Subject: Bare frame for a small racing quadcopter

Hello,

We sell parts to hobbyists who build their own camera-guided racing quadcopters. We need a bare frame kit, 175 mm from motor to motor across the diagonal, for 4-inch (101.6 mm) propellers. We expect to sell 2,000 a year. Customers build it with hand tools and add everything electrical.

It has to take:
- four motors up to 23 mm across, with M2 screws on a 12 or 16 mm circle and a shaft clip under 5 mm. Each pulls up to 6 N.
- flight boards with M2 holes on a 20 mm square, or on a 25.5 mm square turned by 45 degrees, and a second 20 mm board for video.
- a 10 g camera, 19 x 19 mm and 11 mm deep, with a 14 mm lens. It hangs on M2 side screws 4 mm behind its front face, and some have a second side screw 6 mm above. It must tilt from level to at least 20 degrees up.
- a 120 g battery, 30 mm thick, on a 15 mm strap. It presses with 24 N in a hard landing.
- an SMA antenna socket.

Without propellers the frame must fit a case space of 150 x 175 x 45 mm, and it may weigh 65 g with its hardware. Propellers must clear each other and the frame by 2 mm. At full thrust a motor may lift by no more than 1 mm, or the gyroscope suffers.

These aircraft crash. The frame should survive a fall from 1.5 m, and an arm should take a 50 N knock at its end. A broken arm must be changeable at the field with the boards left in place. Motor wires are taped along the arms, so edges must not cut them. It flies outdoors and lands in wet grass.

Regards

---

**What the crashes and the thrust ask**

Two loads size the frame. In flight each motor pulls up with 6 N at the end of a long arm, and may lift by only 1 mm. In a crash the end of an arm takes 50 N. The battery's 24 N is local to the part that carries it. With 65 g allowed for everything, stiffness per gram decides the material.

**Where the motors stand**

A square layout puts the motors 124 mm apart both ways. A body wide enough for a 19 mm camera then gets in the way: the propellers would overlap its end corners by more than 1 mm. I turn the diagonals to 50 degrees from the long axis. The motors are then 112.5 mm apart along the body and 134 mm across it. Neighbouring propellers clear each other by 10.9 mm, and the closest body corner by 3.0 mm.

**Two decks, with the battery outside**

The body is two plates, 23 mm apart on eight standoffs. The flight boards sit in the middle, the video board behind them at x = -38, and the camera in the nose. A 30 mm battery above the boards but inside the body would bring the height to about 68 mm, against 45 allowed. It is strapped on the roof instead, and the frame is 40 mm high over the battery's pads.

Straight on the roof the pack would lie on screw heads 1.4 mm high, and heads pressed into a lithium pack can set it alight. So it rests on two 3 mm bars of phenolic laminate, which is firm and doesn't conduct. The four middle screws hold them, with their heads sunk 0.6 mm below the pack, and the strap passes between the two.

**Separate arms in a clamp**

Arms and floor cut as one piece would save screws, but one broken arm would scrap the piece and bring the boards out. So there are four separate arms. Each root lies between the bottom plate above and a brace below, in a stack of 2.5 + 3.5 + 2 = 8 mm. An M3 bolt and an M2.5 screw hold each root. The M2.5 screw runs on into a standoff, so it does two jobs.

The roots reach in to the centre lines and meet there within 0.1 mm, so that they stop each other in a crash. They are cut away round the board screws' heads. The brace has 3.8 mm holes or open edges at those heads, so boards can be fitted and removed with the brace on.

The two screws of an arm are only 9.2 mm apart, so their play matters. With 3.1 and 2.6 mm holes in both arm and plates, each screw allows 0.1 mm. The arm can turn by 0.2 / 9.2 = 0.022 rad, which brings the propeller from 3.0 to 2.1 mm off the body. For that reason these holes are held to ±0.02 mm.

**Carbon for the arms, and how thick**

The beam is 9 x 3.5 mm with 0.7 mm chamfers: section modulus 17 mm³, second moment 30 mm⁴. The motor is 63 mm outside the clamp.

- Full thrust: 6 x 63 / 17 = 22 MPa.
- Lift: 6 x 63³ / (3 x 50,000 x 30) = 0.33 mm.
- Knock at the tip, 78 mm out: 50 x 78 / 17 = 229 MPa.

Carbon fibre and epoxy sheet, with 50 GPa and 600 MPa in bending, carries all three. Moulded nylon with glass, at about 8 GPa, would lift by 2 mm. Arms of 2.5 mm aluminium 7075 would pass too, but at 2.8 against 1.55 g/cm³ they would weigh 25 g in place of 20, lift by 0.7 mm and stay bent after a knock of about 55 N. The carbon arms bear 130 N.

At full thrust each root presses down on the brace with about 6 x 63 / 24 = 16 N. Four of them make 63 N in the middle of a 30 mm span, about 24 MPa in 2 mm sheet.

**A camera that can look up**

Two upright side plates hold the camera, 19.1 mm apart. Their tabs have 0.2 mm of play in the decks, so the camera's screws can draw them in to 18.9 mm. The pivot is 12.2 mm above the floor, in a level slot. A second screw goes in a slanted slot above, and the camera then tilts as its pivot slides. The camera's lower rear corner swings on a radius of 11.8 mm and its upper front corner on 10.3 mm, which fixes the 23 mm standoffs.

The top plate's nose is scooped out between its standoffs. With a straight front edge the lens would meet it at about 16 degrees; with the scoop it reaches about 25. By then the camera's lower front corners are 0.2 mm from the nose standoffs. Going further would need a deeper scoop, or standoffs further forward so that the pivot could follow.

**Cutting the plates**

All five kinds of plate and the battery pads are routed from flat sheet with carbide cutters. This needs no tooling, suits 2,000 sets, and keeps the fibres whole and along the arms. Stamping would split the layers at the edge. The process asks for inside corners of at least 0.65 mm, and for relieved corners where tabs seat.

Carbon's cut edge is sharp and conducts. The arms and both decks are therefore chamfered round the outline on both faces, which costs a second set-up with the sheet turned over on dowels. The brace and camera plates need one, and come off it square-edged. Their edges, and those of the decks' windows and strap slots, are then smoothed by hand with wet abrasive paper, at some minutes a set. With both faces alike, one arm shape turned over serves both hands. The windows in the decks save weight; their shapes are only for looks.

**Bought parts**

There are eight aluminium standoffs, 4 x 23 mm with M2.5 threads, anodised; twelve M2.5 x 8 and four M2.5 x 12 button-head screws; and four M3 x 12 truss-head bolts with nylon-ring lock nuts. The frame stands on those nuts, so the bolts end flush with them. A bolt at the short end of its tolerance doesn't fill the ring, so thread lock backs it up.

All screws, bolts and nuts are stainless steel. Blackened screws would rust if put away wet, and wet carbon eats the zinc on plated nuts. The thread lock is a grade that sets on stainless steel.

**Room for wires**

The frame carries no wiring of its own. Motor wires run along the arms and enter by the open sides. The antenna socket has a 7 mm hole at the rear of the top plate.

**Building it and changing an arm**

1. Drop the four bolts through the bottom plate and turn it over on a flat board, so that they stand up as pins.
2. Lay on the arms, two of them turned over, then the brace, and drop in the long screws while all is loose.
3. Square the arms with the kit's gauge and tighten the nuts crosswise to 0.4 N m.
4. Fit the end screws and the standoffs.
5. Set the frame upright and stand the camera plates in their slots. A shoulder on each side of the lower tab keeps them up.
6. Fit the top plate, with the battery pads under its four middle screws.

To change an arm, the builder removes four nuts, four long screws and the brace from below. Boards up to about 26 mm square stay in. The price is that the other three arms come loose too and must be squared again with the gauge.

**Check against the brief**

The model that follows still lacks the keeper for the arm bolts that is asked for below, and the kit's gauge is still to be drawn. Both hold up its release.

- Wheelbase 175 mm: met.
- Hand tools: met, with a 1.5 mm hex key, a cross-head driver, a 5.5 mm torque spanner for the nuts' 0.4 N m and pliers for the standoffs.
- Case space: met, 134 x 158 x 40 mm.
- Mass: met as drawn, 62 g against 65. The bolts' keeper must fit within the 3 g left and is still to be weighed.
- Motor, board, strap and antenna fits: met. The motor slots cover circles of 10.4 to 16 mm.
- Propeller clearance of 2 mm: met at drawn sizes, 2.1 mm with an arm at the end of its play. With every tolerance at its worst, well under 1 mm would be left unless the builder squares the arms. The kit is therefore to include a gauge: a sheet laid on from below, open in the middle for the spanner, with pegs on either side of each arm tip and of both ends of the bottom plate. Held by the tips alone, the body could still turn between them. The pegs would let tips and body stray by 0.2 mm each, and outlines, holes and motor screws take about 0.5 mm more: 3.0 - 0.2 - 0.2 - 0.5 = 2.1 mm. With only 0.1 mm to spare on an estimate, that isn't shown yet: the gauge has to be drawn, and its tolerances and the frame's added up, before release.
- Camera tilt of 20 degrees: met, about 25. Fast pilots may want more, and this nose can't give it.
- Lift under 1 mm: the arm gives 0.33 mm; the whole frame with its clamp is to be tested.
- Knock of 50 N: the arm holds at 229 of 600 MPa; the clamp is to be tested.
- Fall from 1.5 m: to be tested.
- Battery landing: met. The pads stand over the standoffs and keep the pack off the screw heads. Even midway between the standoffs, the load would give only 24 x 39 / 4 / 13.3 = 18 MPa in the top plate.
- Arm change with the boards in place: missed. Boards up to about 26 mm square can stay, but a larger one on the 20 mm holes covers the heads of the arm bolts, which a driver must hold while the nuts turn, and has to come out. At the rear bolts the driver leans a little to pass the top plate's edge. The bolts need heads that can't turn, or drop against the board once the nuts are off, such as hexagons held by a keeper fixed to the deck; its room under the boards and its fixing are to be worked out.
- Edges safe for wires: met, by chamfers along the arms and deck outlines, and by hand smoothing at the windows, brace and camera plates, which the router leaves square-edged.
- Wet grass: to be tested. Carbon, anodised aluminium and stainless steel should stand it. The clamp is to be tested with the stainless screws, bolts and nuts and their thread lock.

design.py (build123d, millimetres) builds the pieces and their assembly, and ends with product, the parts list, where each made piece names the folder of its shop programs. Its other words: bodies: what moves as one, the first standing still; order: each copy with the way it comes from, and how far; carries: the load of its use; yearly: how many are made in a year; spec: the ratings, loads, sizes and flows of such a product; tolerances: datums, sizes and fits that matter, by piece.

FILE: design.py
"""175 mm FPV quadcopter frame for 4-inch propellers: a bare kit of routed carbon plates, standoffs and screws. The nose is +x."""
import math

from build123d import *


# Sheets
SHEET = "3K twill carbon fibre and epoxy, 0/90, matte, 50 GPa and 600 MPa in bending"  # the stock that is ordered for all plates, and that they are sized for
LAMINATE = "phenolic laminate"
ARM_T, BOTTOM_T, PLATE_T = 3.5, 2.5, 2
ARM_CHAMFER, PLATE_CHAMFER = 0.7, 0.6  # round the outline, on both faces
CORNER_R = 0.65  # tightest inside corner, a little over the finest cutter

# Fasteners
M2_HOLE, M25_HOLE = 2.2, 2.7
ROOT_HOLE, M3_HOLE = 2.6, 3.1  # close on the root screw and the arm bolt, which keep each arm from swinging
PLATE_SCREW_L, ROOT_SCREW_L = 8, 12
BOLT_L = 12  # ends flush in its nut, on which the frame stands; it fills the nut's steel thread, where thread lock backs up the nylon ring
SCREW_D, SCREW_PITCH = 2.5, 0.45  # ISO 7380 M2.5
SCREW_HEAD_D, SCREW_HEAD_H, SCREW_RIM_H, SCREW_CROWN_D = 4.7, 1.4, 0.25, 1.9
SOCKET_AF, SOCKET_DEPTH = 1.5, 1
BOLT_D, BOLT_PITCH = 3, 0.5  # JIS B 1111 M3 truss head with a cross recess; its head is 6.4 to 6.9 across
BOLT_HEAD_D, BOLT_HEAD_H, BOLT_RIM_H, BOLT_CROWN_D = 6.4, 1.9, 0.5, 2
RECESS_D, RECESS_W, RECESS_DEPTH, RECESS_ANGLE = 3, 0.7, 1.6, 57
NUT_AF, NUT_HEX_H, NUT_H, NUT_BEVEL = 5.5, 2.4, 4, 0.3  # ISO 10511 M3
NUT_COLLAR_D, NUT_COLLAR_R = 5.2, 0.6

# Standoffs, bought
POST_D, POST_L = 4, 23
POST_BORE, POST_THREAD_L = SCREW_D - SCREW_PITCH, 8
POST_MOUTH_D, POST_EDGE = 2.7, 0.15

# Levels: the frame stands on its lock nuts
BRACE_Z = NUT_H
ARM_Z = BRACE_Z + PLATE_T
BOTTOM_Z = ARM_Z + ARM_T
DECK_Z = BOTTOM_Z + BOTTOM_T
TOP_Z = DECK_Z + POST_L
ROOF_Z = TOP_Z + PLATE_T

# Plan, about the middle of the board stack
WHEELBASE, MOTOR_ANGLE, BEAM_ANGLE = 175, 50, 53.5
MOTOR = (WHEELBASE / 2 * math.cos(math.radians(MOTOR_ANGLE)), WHEELBASE / 2 * math.sin(math.radians(MOTOR_ANGLE)))
BOLT = (14.2, 15)
MID_POST = (19.5, 7.5)
NOSE_X, TAIL_X, END_POST_Y = 53, -55.2, 10
EAR_R = 3.25
BODY_HALF = END_POST_Y + EAR_R
SCOOP_R, SCOOP_DEPTH = 8, 2.8  # between the ears; its depth is from the standoffs' axes

# Board mounts for M2: the 20 x 20 standard twice, and the 25.5 x 25.5 standard turned by 45 degrees
STACK, WHOOP, REAR_STACK_X = 20, 25.5, -38
WHOOP_R = WHOOP / math.sqrt(2)

# Arm; motor mount for M2 screws on circles of 10.4 to 16, which takes the 12 and 16 mm standards
BEAM_W, SHAFT_HOLE = 9, 5
MOTOR_PCD_MIN, MOTOR_PCD_MAX = 10.4, 16
PAD_LOBE_R, PAD_WAIST, PAD_WAIST_R = 3, 6.2, 2.5
TIP_X, TIP_R = 14.8, 1
NECK_X, ROOT_X, BLEND_R = -14, -59, 6
TIP_WINDOW = [(10.6, 0, 1.2), (8.9, 0.6, 1.5), (6.8, 0, 1)]
BOLT_LOBE_R, POST_LOBE_R = 4.3, 4
STACK_ROOM_R, WHOOP_ROOM_R = 2.1, 3  # room for the heads of the board screws
TONGUE_W, TONGUE_END_W, TONGUE_R = 4.9, 2.8, 1  # the root's reach to the centre
TONGUE_KNEE_X, TONGUE_HEEL_X = 7, 9
BUTT_L, BUTT_GAP = 14, 0.1  # the roots meet within this gap on both centre lines, and stop each other in a crash

# Brace
BRACE_HALF, BRACE_WAIST_X, BRACE_WAIST_R = 16, 5.5, 8
BRACE_EAR_R = 3.5  # the ears at the root screws
ACCESS_D = 3.8

# Bottom plate; a window is half of its outline, as corner rounds (x, y, radius)
DECK_LOBE_R, WHOOP_LOBE_R = 3.8, 2.5
FLANK_X, FLANK_R = 25.5, 6
VALLEY_X, VALLEY_Y, VALLEY_R = 6.5, 16.8, 4.5
DIAMOND = [(9.9, 0, CORNER_R), (7.8, 1.3, 1), (4.3, 0, CORNER_R)]
HEART = [(9.5, 0, -3), (6.9, 3.9, CORNER_R), (4, 3.6, 1), (0.7, 0, CORNER_R)]  # from its point
HEART_X, HEART_PITCH = 24.6, 12

# Top plate
WAIST_HALF, STEP_R, STEP_L = 11.25, 2, 4
STEPS_X = [32.5, 6.5, -20.5]  # where its edge steps in, out and in again
TAIL_BLEND_L = 5
ANTENNA_X, ANTENNA_D = -46.6, 7  # passes an SMA socket
SPADE = [(-26.3, 0, CORNER_R), (-31.8, 4.5, 1.5), (-34, 4.5, 1.5), (-36, 0, CORNER_R)]
STRAP_X, STRAP_PITCH, STRAP_W, STRAP_MID_L, STRAP_SIDE_L = -1, 7.7, 2.2, 22.5, 18
DART = [(27.8, 0, CORNER_R), (21.8, 1.3, 1), (18.3, 0, CORNER_R)]
LEAF = [(39.2, 5.4, 0.8), (38, 7.6, 1.1), (35.6, 7.1, 1.2), (32.6, 1.9, CORNER_R)]

# Battery pads, held by the top plate's middle screws, whose heads they sink below the battery
BATTERY_PAD_SHEET = "cotton cloth and phenolic resin, black"  # firm, and doesn't conduct
BATTERY_PAD_T, BATTERY_PAD_FLOOR, BATTERY_PAD_W, HEAD_BORE_D = 3, 1, 10, 5.6

# Camera plates, for the 19 mm micro camera standard with M2 side screws; x from the tab, heights from the deck
CAMERA_GAP = 19.1  # the tabs' play lets the camera's screws draw it in to 18.9
CAMERA_Y = (CAMERA_GAP + PLATE_T) / 2
TAB_X, TAB_L = 46.2, 5
TAB_PLAY, TAB_LEAD, RELIEF_INSET = 0.2, 0.4, 0.4
TOE_L = 1.5  # a shoulder ahead of the lower tab, so that the plate stands by itself until the top plate is on
LOW_TAB_L, LOW_TAB_H = TAB_L - TOE_L, BOTTOM_T - TAB_PLAY
CHEEK_H = POST_L - TAB_PLAY
CHEEK_TOP_W, CHEEK_TOP_R = 12.6, 1.2
CHEEK_KNEE_W, CHEEK_KNEE_H, CHEEK_KNEE_R = 10.7, 7.3, 7
CHEEK_FOOT_W, CHEEK_FOOT_H, CHEEK_FOOT_R = 8, 3.4, 1.5
PIVOT_SLOT_AT, PIVOT_SLOT_L = (-3, 12.2), 6.2
TILT_SLOT_AT, TILT_SLOT_L, TILT_SLOT_W, TILT_SLOT_ANGLE = (-5.2, 18), 4.3, 2.8, 118


def quadrants(x, y):
    return [(x, y), (-x, y), (-x, -y), (x, -y)]


END_POSTS = [(x, side * END_POST_Y) for x in (NOSE_X, TAIL_X) for side in (1, -1)]
POSTS = quadrants(*MID_POST) + END_POSTS
STACK_HOLES = quadrants(STACK / 2, STACK / 2)
BOARD_HOLES = STACK_HOLES + [(WHOOP_R, 0), (0, WHOOP_R), (-WHOOP_R, 0), (0, -WHOOP_R)] + [(REAR_STACK_X + x, y) for x, y in STACK_HOLES]
TAB_SLOTS = [(TAB_X, CAMERA_Y), (TAB_X, -CAMERA_Y)]
LOW_TAB_SLOTS = [(x - TOE_L / 2, y) for x, y in TAB_SLOTS]
NOSE_SCOOP = (NOSE_X - SCOOP_DEPTH + SCOOP_R, 0, -SCOOP_R)
TAIL_SCOOP = (TAIL_X + SCOOP_DEPTH - SCOOP_R, 0, -SCOOP_R)


def outline(rounds):
    """A sketch bounded by rounds (x, y, radius), anticlockwise, and their common tangents; a negative radius is hollow."""
    spans = []
    for (xa, ya, ra), (xb, yb, rb) in zip(rounds, rounds[1:] + rounds[:1]):
        run = Vector(xb - xa, yb - ya)
        out = run.normalized().rotate(Axis.Z, -math.degrees(math.acos((ra - rb) / run.length)))
        spans.append((Vector(xa, ya) + out * ra, Vector(xb, yb) + out * rb))
    with BuildSketch() as sketch:
        with BuildLine():
            for (start, end), (following, _) in zip(spans, spans[1:] + spans[:1]):
                Line(start, end)
                TangentArc(end, following, tangent=end - start)
        make_face()
    return sketch.sketch


def both_sides(half):
    """The rounds of an outline that is symmetric about x, from those of its +y half."""
    return half + [(x, -y, r) for x, y, r in reversed(half) if y]


def both_ends(quarter):
    """The rounds of a half that is symmetric about y, from those of its +x quarter."""
    return quarter + [(-x, y, r) for x, y, r in reversed(quarter) if x]


def on_arm(x, y):
    """A place in the frame's plan, as it lies on the front left arm."""
    at = Vector(x - MOTOR[0], y - MOTOR[1]).rotate(Axis.Z, -BEAM_ANGLE)
    return at.X, at.Y


def tab_slot(tab_length):
    """The slot for a camera plate's tab, with relieved corners."""
    length, width = tab_length + TAB_PLAY, PLATE_T + TAB_PLAY
    with BuildSketch() as sketch:
        Rectangle(length, width)
        with Locations(quadrants(length / 2 - RELIEF_INSET, width / 2 - RELIEF_INSET)):
            Circle(CORNER_R)
    return sketch.sketch


def rims(part):
    """The outline's edges on both faces of a plate."""
    flats = part.faces().filter_by(Plane.XY)
    return [edge for face in flats for edge in face.outer_wire().edges()]


def make_arm():
    """Origin on the motor's axis, x outward along the beam. Turned over, it is the arm of the other hand."""
    lobe = MOTOR_PCD_MAX / 2 / math.sqrt(2)
    flank = BEAM_W / 2 + BLEND_R
    pad = [(lobe, lobe, PAD_LOBE_R), (0, PAD_WAIST + PAD_WAIST_R, -PAD_WAIST_R), (-lobe, lobe, PAD_LOBE_R), (NECK_X, flank, -BLEND_R), (ROOT_X, flank, -BLEND_R)]
    butt = BUTT_GAP / 2 + TONGUE_R
    root = [
        (*BOLT, BOLT_LOBE_R),
        (STACK / 2, STACK / 2, -STACK_ROOM_R),
        (TONGUE_HEEL_X, TONGUE_W + STACK_ROOM_R, -STACK_ROOM_R),
        (TONGUE_KNEE_X, TONGUE_W - BLEND_R, BLEND_R),
        (butt, TONGUE_END_W - TONGUE_R, TONGUE_R),
        (butt, butt, TONGUE_R),
        (BUTT_L - TONGUE_R, butt, TONGUE_R),
        (WHOOP_R, 0, -WHOOP_ROOM_R),
        (*MID_POST, POST_LOBE_R),
    ]
    rounds = [(TIP_X - TIP_R, 0, TIP_R), *pad, *[(*on_arm(x, y), r) for x, y, r in root], *[(x, -y, r) for x, y, r in reversed(pad)]]
    with BuildPart() as arm:
        extrude(outline(rounds), ARM_T)
        chamfer(rims(arm), ARM_CHAMFER)
        with BuildSketch():
            Circle(SHAFT_HOLE / 2)
            with PolarLocations((MOTOR_PCD_MIN + MOTOR_PCD_MAX) / 4, 4, 45):
                SlotCenterToCenter((MOTOR_PCD_MAX - MOTOR_PCD_MIN) / 2, M2_HOLE)
            add(outline(both_sides(TIP_WINDOW)))
        extrude(amount=ARM_T, mode=Mode.SUBTRACT)
        with Locations(on_arm(*BOLT)):
            Hole(M3_HOLE / 2)
        with Locations(on_arm(*MID_POST)):
            Hole(ROOT_HOLE / 2)
    return arm.part


def make_brace():
    quarter = [(WHOOP_R, 0, -WHOOP_ROOM_R), (*MID_POST, BRACE_EAR_R), (*BOLT, BOLT_LOBE_R), (BRACE_WAIST_X, BRACE_HALF + BRACE_WAIST_R, -BRACE_WAIST_R)]
    with BuildPart() as brace:
        extrude(outline(both_sides(both_ends(quarter))), PLATE_T)
        with Locations(quadrants(*BOLT)):
            Hole(M3_HOLE / 2)
        with Locations(STACK_HOLES):  # the board screws go in and out with the brace in place
            Hole(ACCESS_D / 2)
        with Locations(quadrants(*MID_POST)):
            Hole(ROOT_HOLE / 2)
    return brace.part


def make_bottom_plate():
    swell = [(FLANK_X, BODY_HALF + FLANK_R, -FLANK_R), (*BOLT, DECK_LOBE_R), (VALLEY_X, VALLEY_Y + VALLEY_R, -VALLEY_R), (0, WHOOP_R, WHOOP_LOBE_R)]
    half = [NOSE_SCOOP, (NOSE_X, END_POST_Y, EAR_R), *both_ends(swell), (TAIL_X, END_POST_Y, EAR_R), TAIL_SCOOP]
    diamond, heart, slot = outline(both_sides(DIAMOND)), outline(both_sides(HEART)), tab_slot(LOW_TAB_L)
    with BuildPart() as plate:
        extrude(outline(both_sides(half)), BOTTOM_T)
        chamfer(rims(plate), PLATE_CHAMFER)
        with BuildSketch():
            with PolarLocations(0, 4):
                add(diamond)
            for k in range(2):
                with PolarLocations(HEART_X + k * HEART_PITCH, 2):
                    add(heart)
            with Locations(LOW_TAB_SLOTS):
                add(slot)
        extrude(amount=BOTTOM_T, mode=Mode.SUBTRACT)
        with Locations(quadrants(*BOLT)):
            Hole(M3_HOLE / 2)
        with Locations(quadrants(*MID_POST)):
            Hole(ROOT_HOLE / 2)
        with Locations(END_POSTS):
            Hole(M25_HOLE / 2)
        with Locations(BOARD_HOLES):
            Hole(M2_HOLE / 2)
    return plate.part


def make_top_plate():
    wide, narrow = (BODY_HALF - STEP_R, STEP_R), (WAIST_HALF + STEP_R, -STEP_R)
    edge = []
    for x, (before, after) in zip(STEPS_X, [(wide, narrow), (narrow, wide), (wide, narrow)]):
        edge += [(x + STEP_L / 2, *before), (x - STEP_L / 2, *after)]
    half = [NOSE_SCOOP, (NOSE_X, END_POST_Y, EAR_R), *edge, (TAIL_X + TAIL_BLEND_L, *narrow), (TAIL_X, END_POST_Y, EAR_R), TAIL_SCOOP]
    leaf, slot = outline(LEAF), tab_slot(TAB_L)
    windows = [outline(both_sides(SPADE)), outline(both_sides(DART)), leaf, mirror(leaf, Plane.XZ)]
    with BuildPart() as plate:
        extrude(outline(both_sides(half)), PLATE_T)
        chamfer(rims(plate), PLATE_CHAMFER)
        with BuildSketch():
            add(windows)
            with Locations((ANTENNA_X, 0)):
                Circle(ANTENNA_D / 2)
            with Locations((STRAP_X, 0)):
                SlotOverall(STRAP_MID_L, STRAP_W)
            with Locations((STRAP_X, STRAP_PITCH), (STRAP_X, -STRAP_PITCH)):
                SlotOverall(STRAP_SIDE_L, STRAP_W)
            with Locations(TAB_SLOTS):
                add(slot)
        extrude(amount=PLATE_T, mode=Mode.SUBTRACT)
        with Locations(POSTS):
            Hole(M25_HOLE / 2)
    return plate.part


def make_camera_plate():
    """Drawn flat: x forward from the upper tab's middle, y up from the deck."""
    front = TAB_L / 2
    foot = (front - CHEEK_FOOT_W, CHEEK_FOOT_H)
    knee = (front - CHEEK_KNEE_W, CHEEK_KNEE_H)
    crown = (front - CHEEK_TOP_W, CHEEK_H)
    with BuildPart() as plate:
        with BuildSketch() as cheek:
            Polygon((front, 0), (front, CHEEK_H), crown, knee, foot, (foot[0], 0), align=None)
            for corner, radius in ((crown, CHEEK_TOP_R), (knee, CHEEK_KNEE_R), (foot, CHEEK_FOOT_R)):
                fillet(cheek.vertices().sort_by_distance(corner)[0], radius)
            with Locations((-front, 0)):
                Rectangle(TAB_L, POST_L + PLATE_T, align=(Align.MIN, Align.MIN))
                Rectangle(LOW_TAB_L, LOW_TAB_H, align=(Align.MIN, Align.MAX))
            ends = cheek.vertices().group_by(Axis.Y)
            chamfer(ends[0] + ends[-1], TAB_LEAD)
            with Locations((-front - CORNER_R, 0), (-front - CORNER_R, CHEEK_H), (front - TOE_L + RELIEF_INSET, -RELIEF_INSET)):  # reliefs let the shoulders seat
                Circle(CORNER_R, mode=Mode.SUBTRACT)
            with Locations(PIVOT_SLOT_AT):
                SlotOverall(PIVOT_SLOT_L, M2_HOLE, mode=Mode.SUBTRACT)
            with Locations(TILT_SLOT_AT):
                SlotOverall(TILT_SLOT_L, TILT_SLOT_W, rotation=TILT_SLOT_ANGLE, mode=Mode.SUBTRACT)
        extrude(amount=PLATE_T)
    return plate.part


def make_battery_pad():
    """A bar across the top plate, with its origin midway between two screws."""
    screws = [(0, MID_POST[1]), (0, -MID_POST[1])]
    with BuildPart() as pad:
        with BuildSketch():
            SlotCenterToCenter(2 * MID_POST[1], BATTERY_PAD_W, rotation=90)
        extrude(amount=BATTERY_PAD_T)
        chamfer(pad.faces().sort_by(Axis.Z)[-1].outer_wire().edges(), PLATE_CHAMFER)
        with BuildSketch(Plane.XY.offset(BATTERY_PAD_FLOOR)):
            with Locations(screws):
                Circle(HEAD_BORE_D / 2)
        extrude(amount=BATTERY_PAD_T - BATTERY_PAD_FLOOR, mode=Mode.SUBTRACT)
        with Locations(screws):
            Hole(M25_HOLE / 2)
    return pad.part


def make_standoff():
    with BuildPart() as post:
        Cylinder(POST_D / 2, POST_L, align=(Align.CENTER, Align.CENTER, Align.MIN))
        chamfer(post.edges().filter_by(GeomType.CIRCLE), POST_EDGE)
        Hole(POST_BORE / 2)
        with Locations(Plane.XY.offset(POST_L), Plane((0, 0, 0), z_dir=(0, 0, -1))):  # M2.5 at both ends
            CounterSinkHole(SCREW_D / 2, POST_MOUTH_D / 2, POST_THREAD_L, counter_sink_angle=90)
    return post.part


def screw_section(d, pitch, length, head_d, head_h, rim, crown_d):
    """Half the section of a screw with a domed head."""
    tip = 0.7 * pitch
    with BuildSketch(Plane.XZ) as section:
        with BuildLine():
            Polyline((crown_d / 2, head_h), (0, head_h), (0, -length), (d / 2 - tip, -length), (d / 2, tip - length), (d / 2, 0), (head_d / 2, 0), (head_d / 2, rim))
            RadiusArc((crown_d / 2, head_h), (head_d / 2, rim), head_d / 2)
        make_face()
    return section.sketch


def make_button_screw(length):
    with BuildPart() as screw:
        revolve(screw_section(SCREW_D, SCREW_PITCH, length, SCREW_HEAD_D, SCREW_HEAD_H, SCREW_RIM_H, SCREW_CROWN_D), Axis.Z)
        with BuildSketch(Plane.XY.offset(SCREW_HEAD_H)):
            RegularPolygon(SOCKET_AF / 2, 6, major_radius=False)
        extrude(amount=-SOCKET_DEPTH, mode=Mode.SUBTRACT)
    return screw.part


def make_plate_screw():
    return make_button_screw(PLATE_SCREW_L)


def make_root_screw():
    return make_button_screw(ROOT_SCREW_L)


def make_arm_bolt():
    with BuildPart() as bolt:
        revolve(screw_section(BOLT_D, BOLT_PITCH, BOLT_L, BOLT_HEAD_D, BOLT_HEAD_H, BOLT_RIM_H, BOLT_CROWN_D), Axis.Z)
        for plane in (Plane.XZ, Plane.YZ):
            with BuildSketch(plane):
                with Locations((0, BOLT_HEAD_H)):
                    Trapezoid(RECESS_D, RECESS_DEPTH, RECESS_ANGLE, rotation=180, align=(Align.CENTER, Align.MIN))
            extrude(amount=RECESS_W / 2, both=True, mode=Mode.SUBTRACT)
    return bolt.part


def make_lock_nut():
    flats, corners, collar = NUT_AF / 2, NUT_AF / math.sqrt(3), NUT_COLLAR_D / 2
    with BuildPart() as nut:
        with BuildSketch(Plane.XZ) as section:
            Polygon((BOLT_D / 2, 0), (flats, 0), (corners, NUT_BEVEL), (corners, NUT_HEX_H - NUT_BEVEL), (collar, NUT_HEX_H), (collar, NUT_H), (BOLT_D / 2, NUT_H), align=None)
            fillet(section.vertices().sort_by_distance((collar, NUT_H))[0], NUT_COLLAR_R)
        revolve(axis=Axis.Z)
        with BuildSketch():
            RegularPolygon(flats, 6, major_radius=False)
        extrude(amount=NUT_H, mode=Mode.INTERSECT)
    return nut.part


if __name__ == "__main__":
    arm, camera_plate, battery_pad, standoff = make_arm(), make_camera_plate(), make_battery_pad(), make_standoff()
    plate_screw, root_screw, arm_bolt, lock_nut = make_plate_screw(), make_root_screw(), make_arm_bolt(), make_lock_nut()
    front_left = Pos(*MOTOR, -ARM_T / 2) * Rot(0, 0, BEAM_ANGLE)
    arm_turns = [Rot(0, 0, 0), Rot(0, 180, 0), Rot(0, 0, 180), Rot(180, 0, 0)]
    upward = Rot(180, 0, 0)
    assembly = Compound(children=[
        Pos(0, 0, BRACE_Z) * make_brace(),  # Brace-1
        *[Pos(0, 0, ARM_Z + ARM_T / 2) * turn * front_left * arm for turn in arm_turns],  # Arm
        Pos(0, 0, BOTTOM_Z) * make_bottom_plate(),  # Bottom plate-1
        *[Pos(x, y, DECK_Z) * arm_bolt for x, y in quadrants(*BOLT)],  # Arm bolt
        *[Pos(x, y, BRACE_Z) * upward * lock_nut for x, y in quadrants(*BOLT)],  # Lock nut
        *[Pos(x, y, DECK_Z) * standoff for x, y in POSTS],  # Standoff
        *[Pos(x, y, BRACE_Z) * upward * root_screw for x, y in quadrants(*MID_POST)],  # Root screw, thread lock
        *[Pos(x, y, BOTTOM_Z) * upward * plate_screw for x, y in END_POSTS],  # Plate screw, thread lock
        *[Pos(x, y + PLATE_T / 2, DECK_Z) * Rot(90, 0, 0) * camera_plate for x, y in TAB_SLOTS],  # Camera plate
        Pos(0, 0, TOP_Z) * make_top_plate(),  # Top plate-1
        *[Pos(x, 0, ROOF_Z) * battery_pad for x in (MID_POST[0], -MID_POST[0])],  # Battery pad
        *[Pos(x, y, ROOF_Z + BATTERY_PAD_FLOOR) * plate_screw for x, y in quadrants(*MID_POST)],  # Plate screw, thread lock
        *[Pos(x, y, ROOF_Z) * plate_screw for x, y in END_POSTS],  # Plate screw, thread lock
    ])


def copies(name, first, last):
    return [f"{name}-{k}" for k in range(first, last + 1)]


CARBON = {"material": LAMINATE, "stock": SHEET, "finish": "#262626 plastic"}
PLATE_SCREW, ROOT_SCREW = "Plate screw, thread lock", "Root screw, thread lock"  # a drop of medium strength at assembly, of a grade that sets on stainless steel
POST_THREADS = [{"male": False, "d": SCREW_D, "pitch": SCREW_PITCH, "from": [0, 0, a], "to": [0, 0, b]} for a, b in ((0, POST_THREAD_L), (POST_L, POST_L - POST_THREAD_L))]
ABOVE, BELOW = [0, 0, 1], [0, 0, -1]
THRUST = 6  # newtons from each 1806 motor at full throttle
BATTERY_LOAD = 24  # newtons from a 4S 1000 mAh pack of 120 g in a hard landing
GENERAL = "ISO 2768-fH"
HOLE_POSITION, HOLE_BAND = 0.1, [-0.02, 0.02]  # of the holes that set the motors' places


def clamp_tolerances(thickness):
    """For a plate of the arm clamp: its holes are held to its underside and to two opposite bolt holes."""
    bolts, posts = ([[x, y, thickness / 2] for x, y in quadrants(*at)] for at in (BOLT, MID_POST))
    features = [{"at": at, "size": HOLE_BAND} for at in bolts[::2]] + [{"at": at, "size": HOLE_BAND, "position": HOLE_POSITION} for at in bolts[1::2] + posts]
    return {"general": GENERAL, "datums": [[0, 0, 0], *bolts[::2]], "features": features}


product = {
    "name": "FPV racing quadcopter frame, 175 mm",
    "yearly": 2000,
    "pieces": {
        "Arm": {"folder": "arm", **CARBON},
        "Brace": {"folder": "brace", **CARBON},
        "Bottom plate": {"folder": "bottom_plate", **CARBON},
        "Top plate": {"folder": "top_plate", **CARBON},
        "Camera plate": {"folder": "camera_plate", **CARBON},
        "Battery pad": {"folder": "battery_pad", "material": LAMINATE, "stock": BATTERY_PAD_SHEET, "finish": "#262626 plastic"},
        "Standoff": {"bought": f"round aluminium standoff {POST_D} x {POST_L}, M{SCREW_D} female at both ends, red anodised", "material": "aluminium 6061-T6",
                     "finish": "#761014 anodised aluminium", "grams": 0.5, "threads": POST_THREADS},
        PLATE_SCREW: {"bought": f"ISO7380 M2.5x{PLATE_SCREW_L}", "finish": "stainless steel"},
        ROOT_SCREW: {"bought": f"ISO7380 M2.5x{ROOT_SCREW_L}", "finish": "stainless steel"},
        "Arm bolt": {"bought": f"JIS B 1111 truss head screw M3x{BOLT_L}, cross recess, fitted with thread lock", "material": "stainless steel 304", "finish": "stainless steel", "grams": 0.9,
                     "threads": [{"male": True, "d": BOLT_D, "pitch": BOLT_PITCH, "from": [0, 0, 0], "to": [0, 0, -BOLT_L]}]},
        "Lock nut": {"bought": "ISO10511 M3", "finish": "stainless steel"},
    },
    "bodies": {"frame": []},
    "order": [
        {"put": ["Bottom plate-1"]},
        {"put": copies("Arm bolt", 1, 4), "from": ABOVE, "travel": 20},
        # Turned over against a flat board, the plate lies on the bolts' heads, and the bolts stand up as pins for the arms and the brace.
        # Each arm's tip lies on the board; the butted roots guide one another until the root screws clock them.
        *[{"put": [name], "from": BELOW, "travel": 15} for name in copies("Arm", 1, 4)],
        {"put": ["Brace-1"], "from": BELOW, "travel": 25},
        {"put": copies(ROOT_SCREW, 1, 4), "from": BELOW, "travel": 45},  # dropped in as each arm's second pin, before anything is tight
        {"put": copies("Lock nut", 1, 4), "from": BELOW, "travel": 45},  # a drop of thread lock each; tightened crosswise to 0.4 N m with the gauge on, while a driver holds the bolt
        {"put": copies(PLATE_SCREW, 1, 4), "from": BELOW, "travel": 20},
        *[{"put": [name], "from": ABOVE, "travel": 10} for name in copies("Standoff", 1, 8)],  # each is gripped on its screw's tip while the screw is driven
        # The frame is set upright on its nuts.
        {"put": copies("Camera plate", 1, 2), "from": ABOVE, "travel": 30},
        {"put": ["Top plate-1"], "from": ABOVE, "travel": 10},
        {"put": copies("Battery pad", 1, 2), "from": ABOVE, "travel": 10},
        {"put": copies(PLATE_SCREW, 5, 12), "from": ABOVE, "travel": 15},
    ],
    "carries": [{"on": copies("Battery pad", 1, 2), "newtons": BATTERY_LOAD}],
    "tolerances": {
        "Arm": {"general": GENERAL, "datums": [[ROOT_X / 2, 0, 0], [0, 0, ARM_T / 2], [*on_arm(*BOLT), ARM_T / 2]],
                "features": [{"at": [*on_arm(*BOLT), ARM_T / 2], "size": HOLE_BAND}, {"at": [*on_arm(*MID_POST), ARM_T / 2], "size": HOLE_BAND, "position": HOLE_POSITION}]},
        "Bottom plate": clamp_tolerances(BOTTOM_T),
        "Brace": clamp_tolerances(PLATE_T),
        "Top plate": {"general": GENERAL},
        "Camera plate": {"general": GENERAL},
        "Battery pad": {"general": GENERAL},
    },
    "spec": {
        "grams": 62,  # with the carbon at 1.55 g/cm3
        "use": "outdoor",
        "drop_mm": 1500,
        "mates": [["Bottom plate-1", f"holes {STACK}"], ["Bottom plate-1", f"holes {WHOOP}"]],
        "loads": [{"on": name, "newtons": THRUST, "way": ABOVE, "at": [x, y, BOTTOM_Z]} for name, (x, y) in zip(copies("Arm", 1, 4), quadrants(*MOTOR))],
    },
}
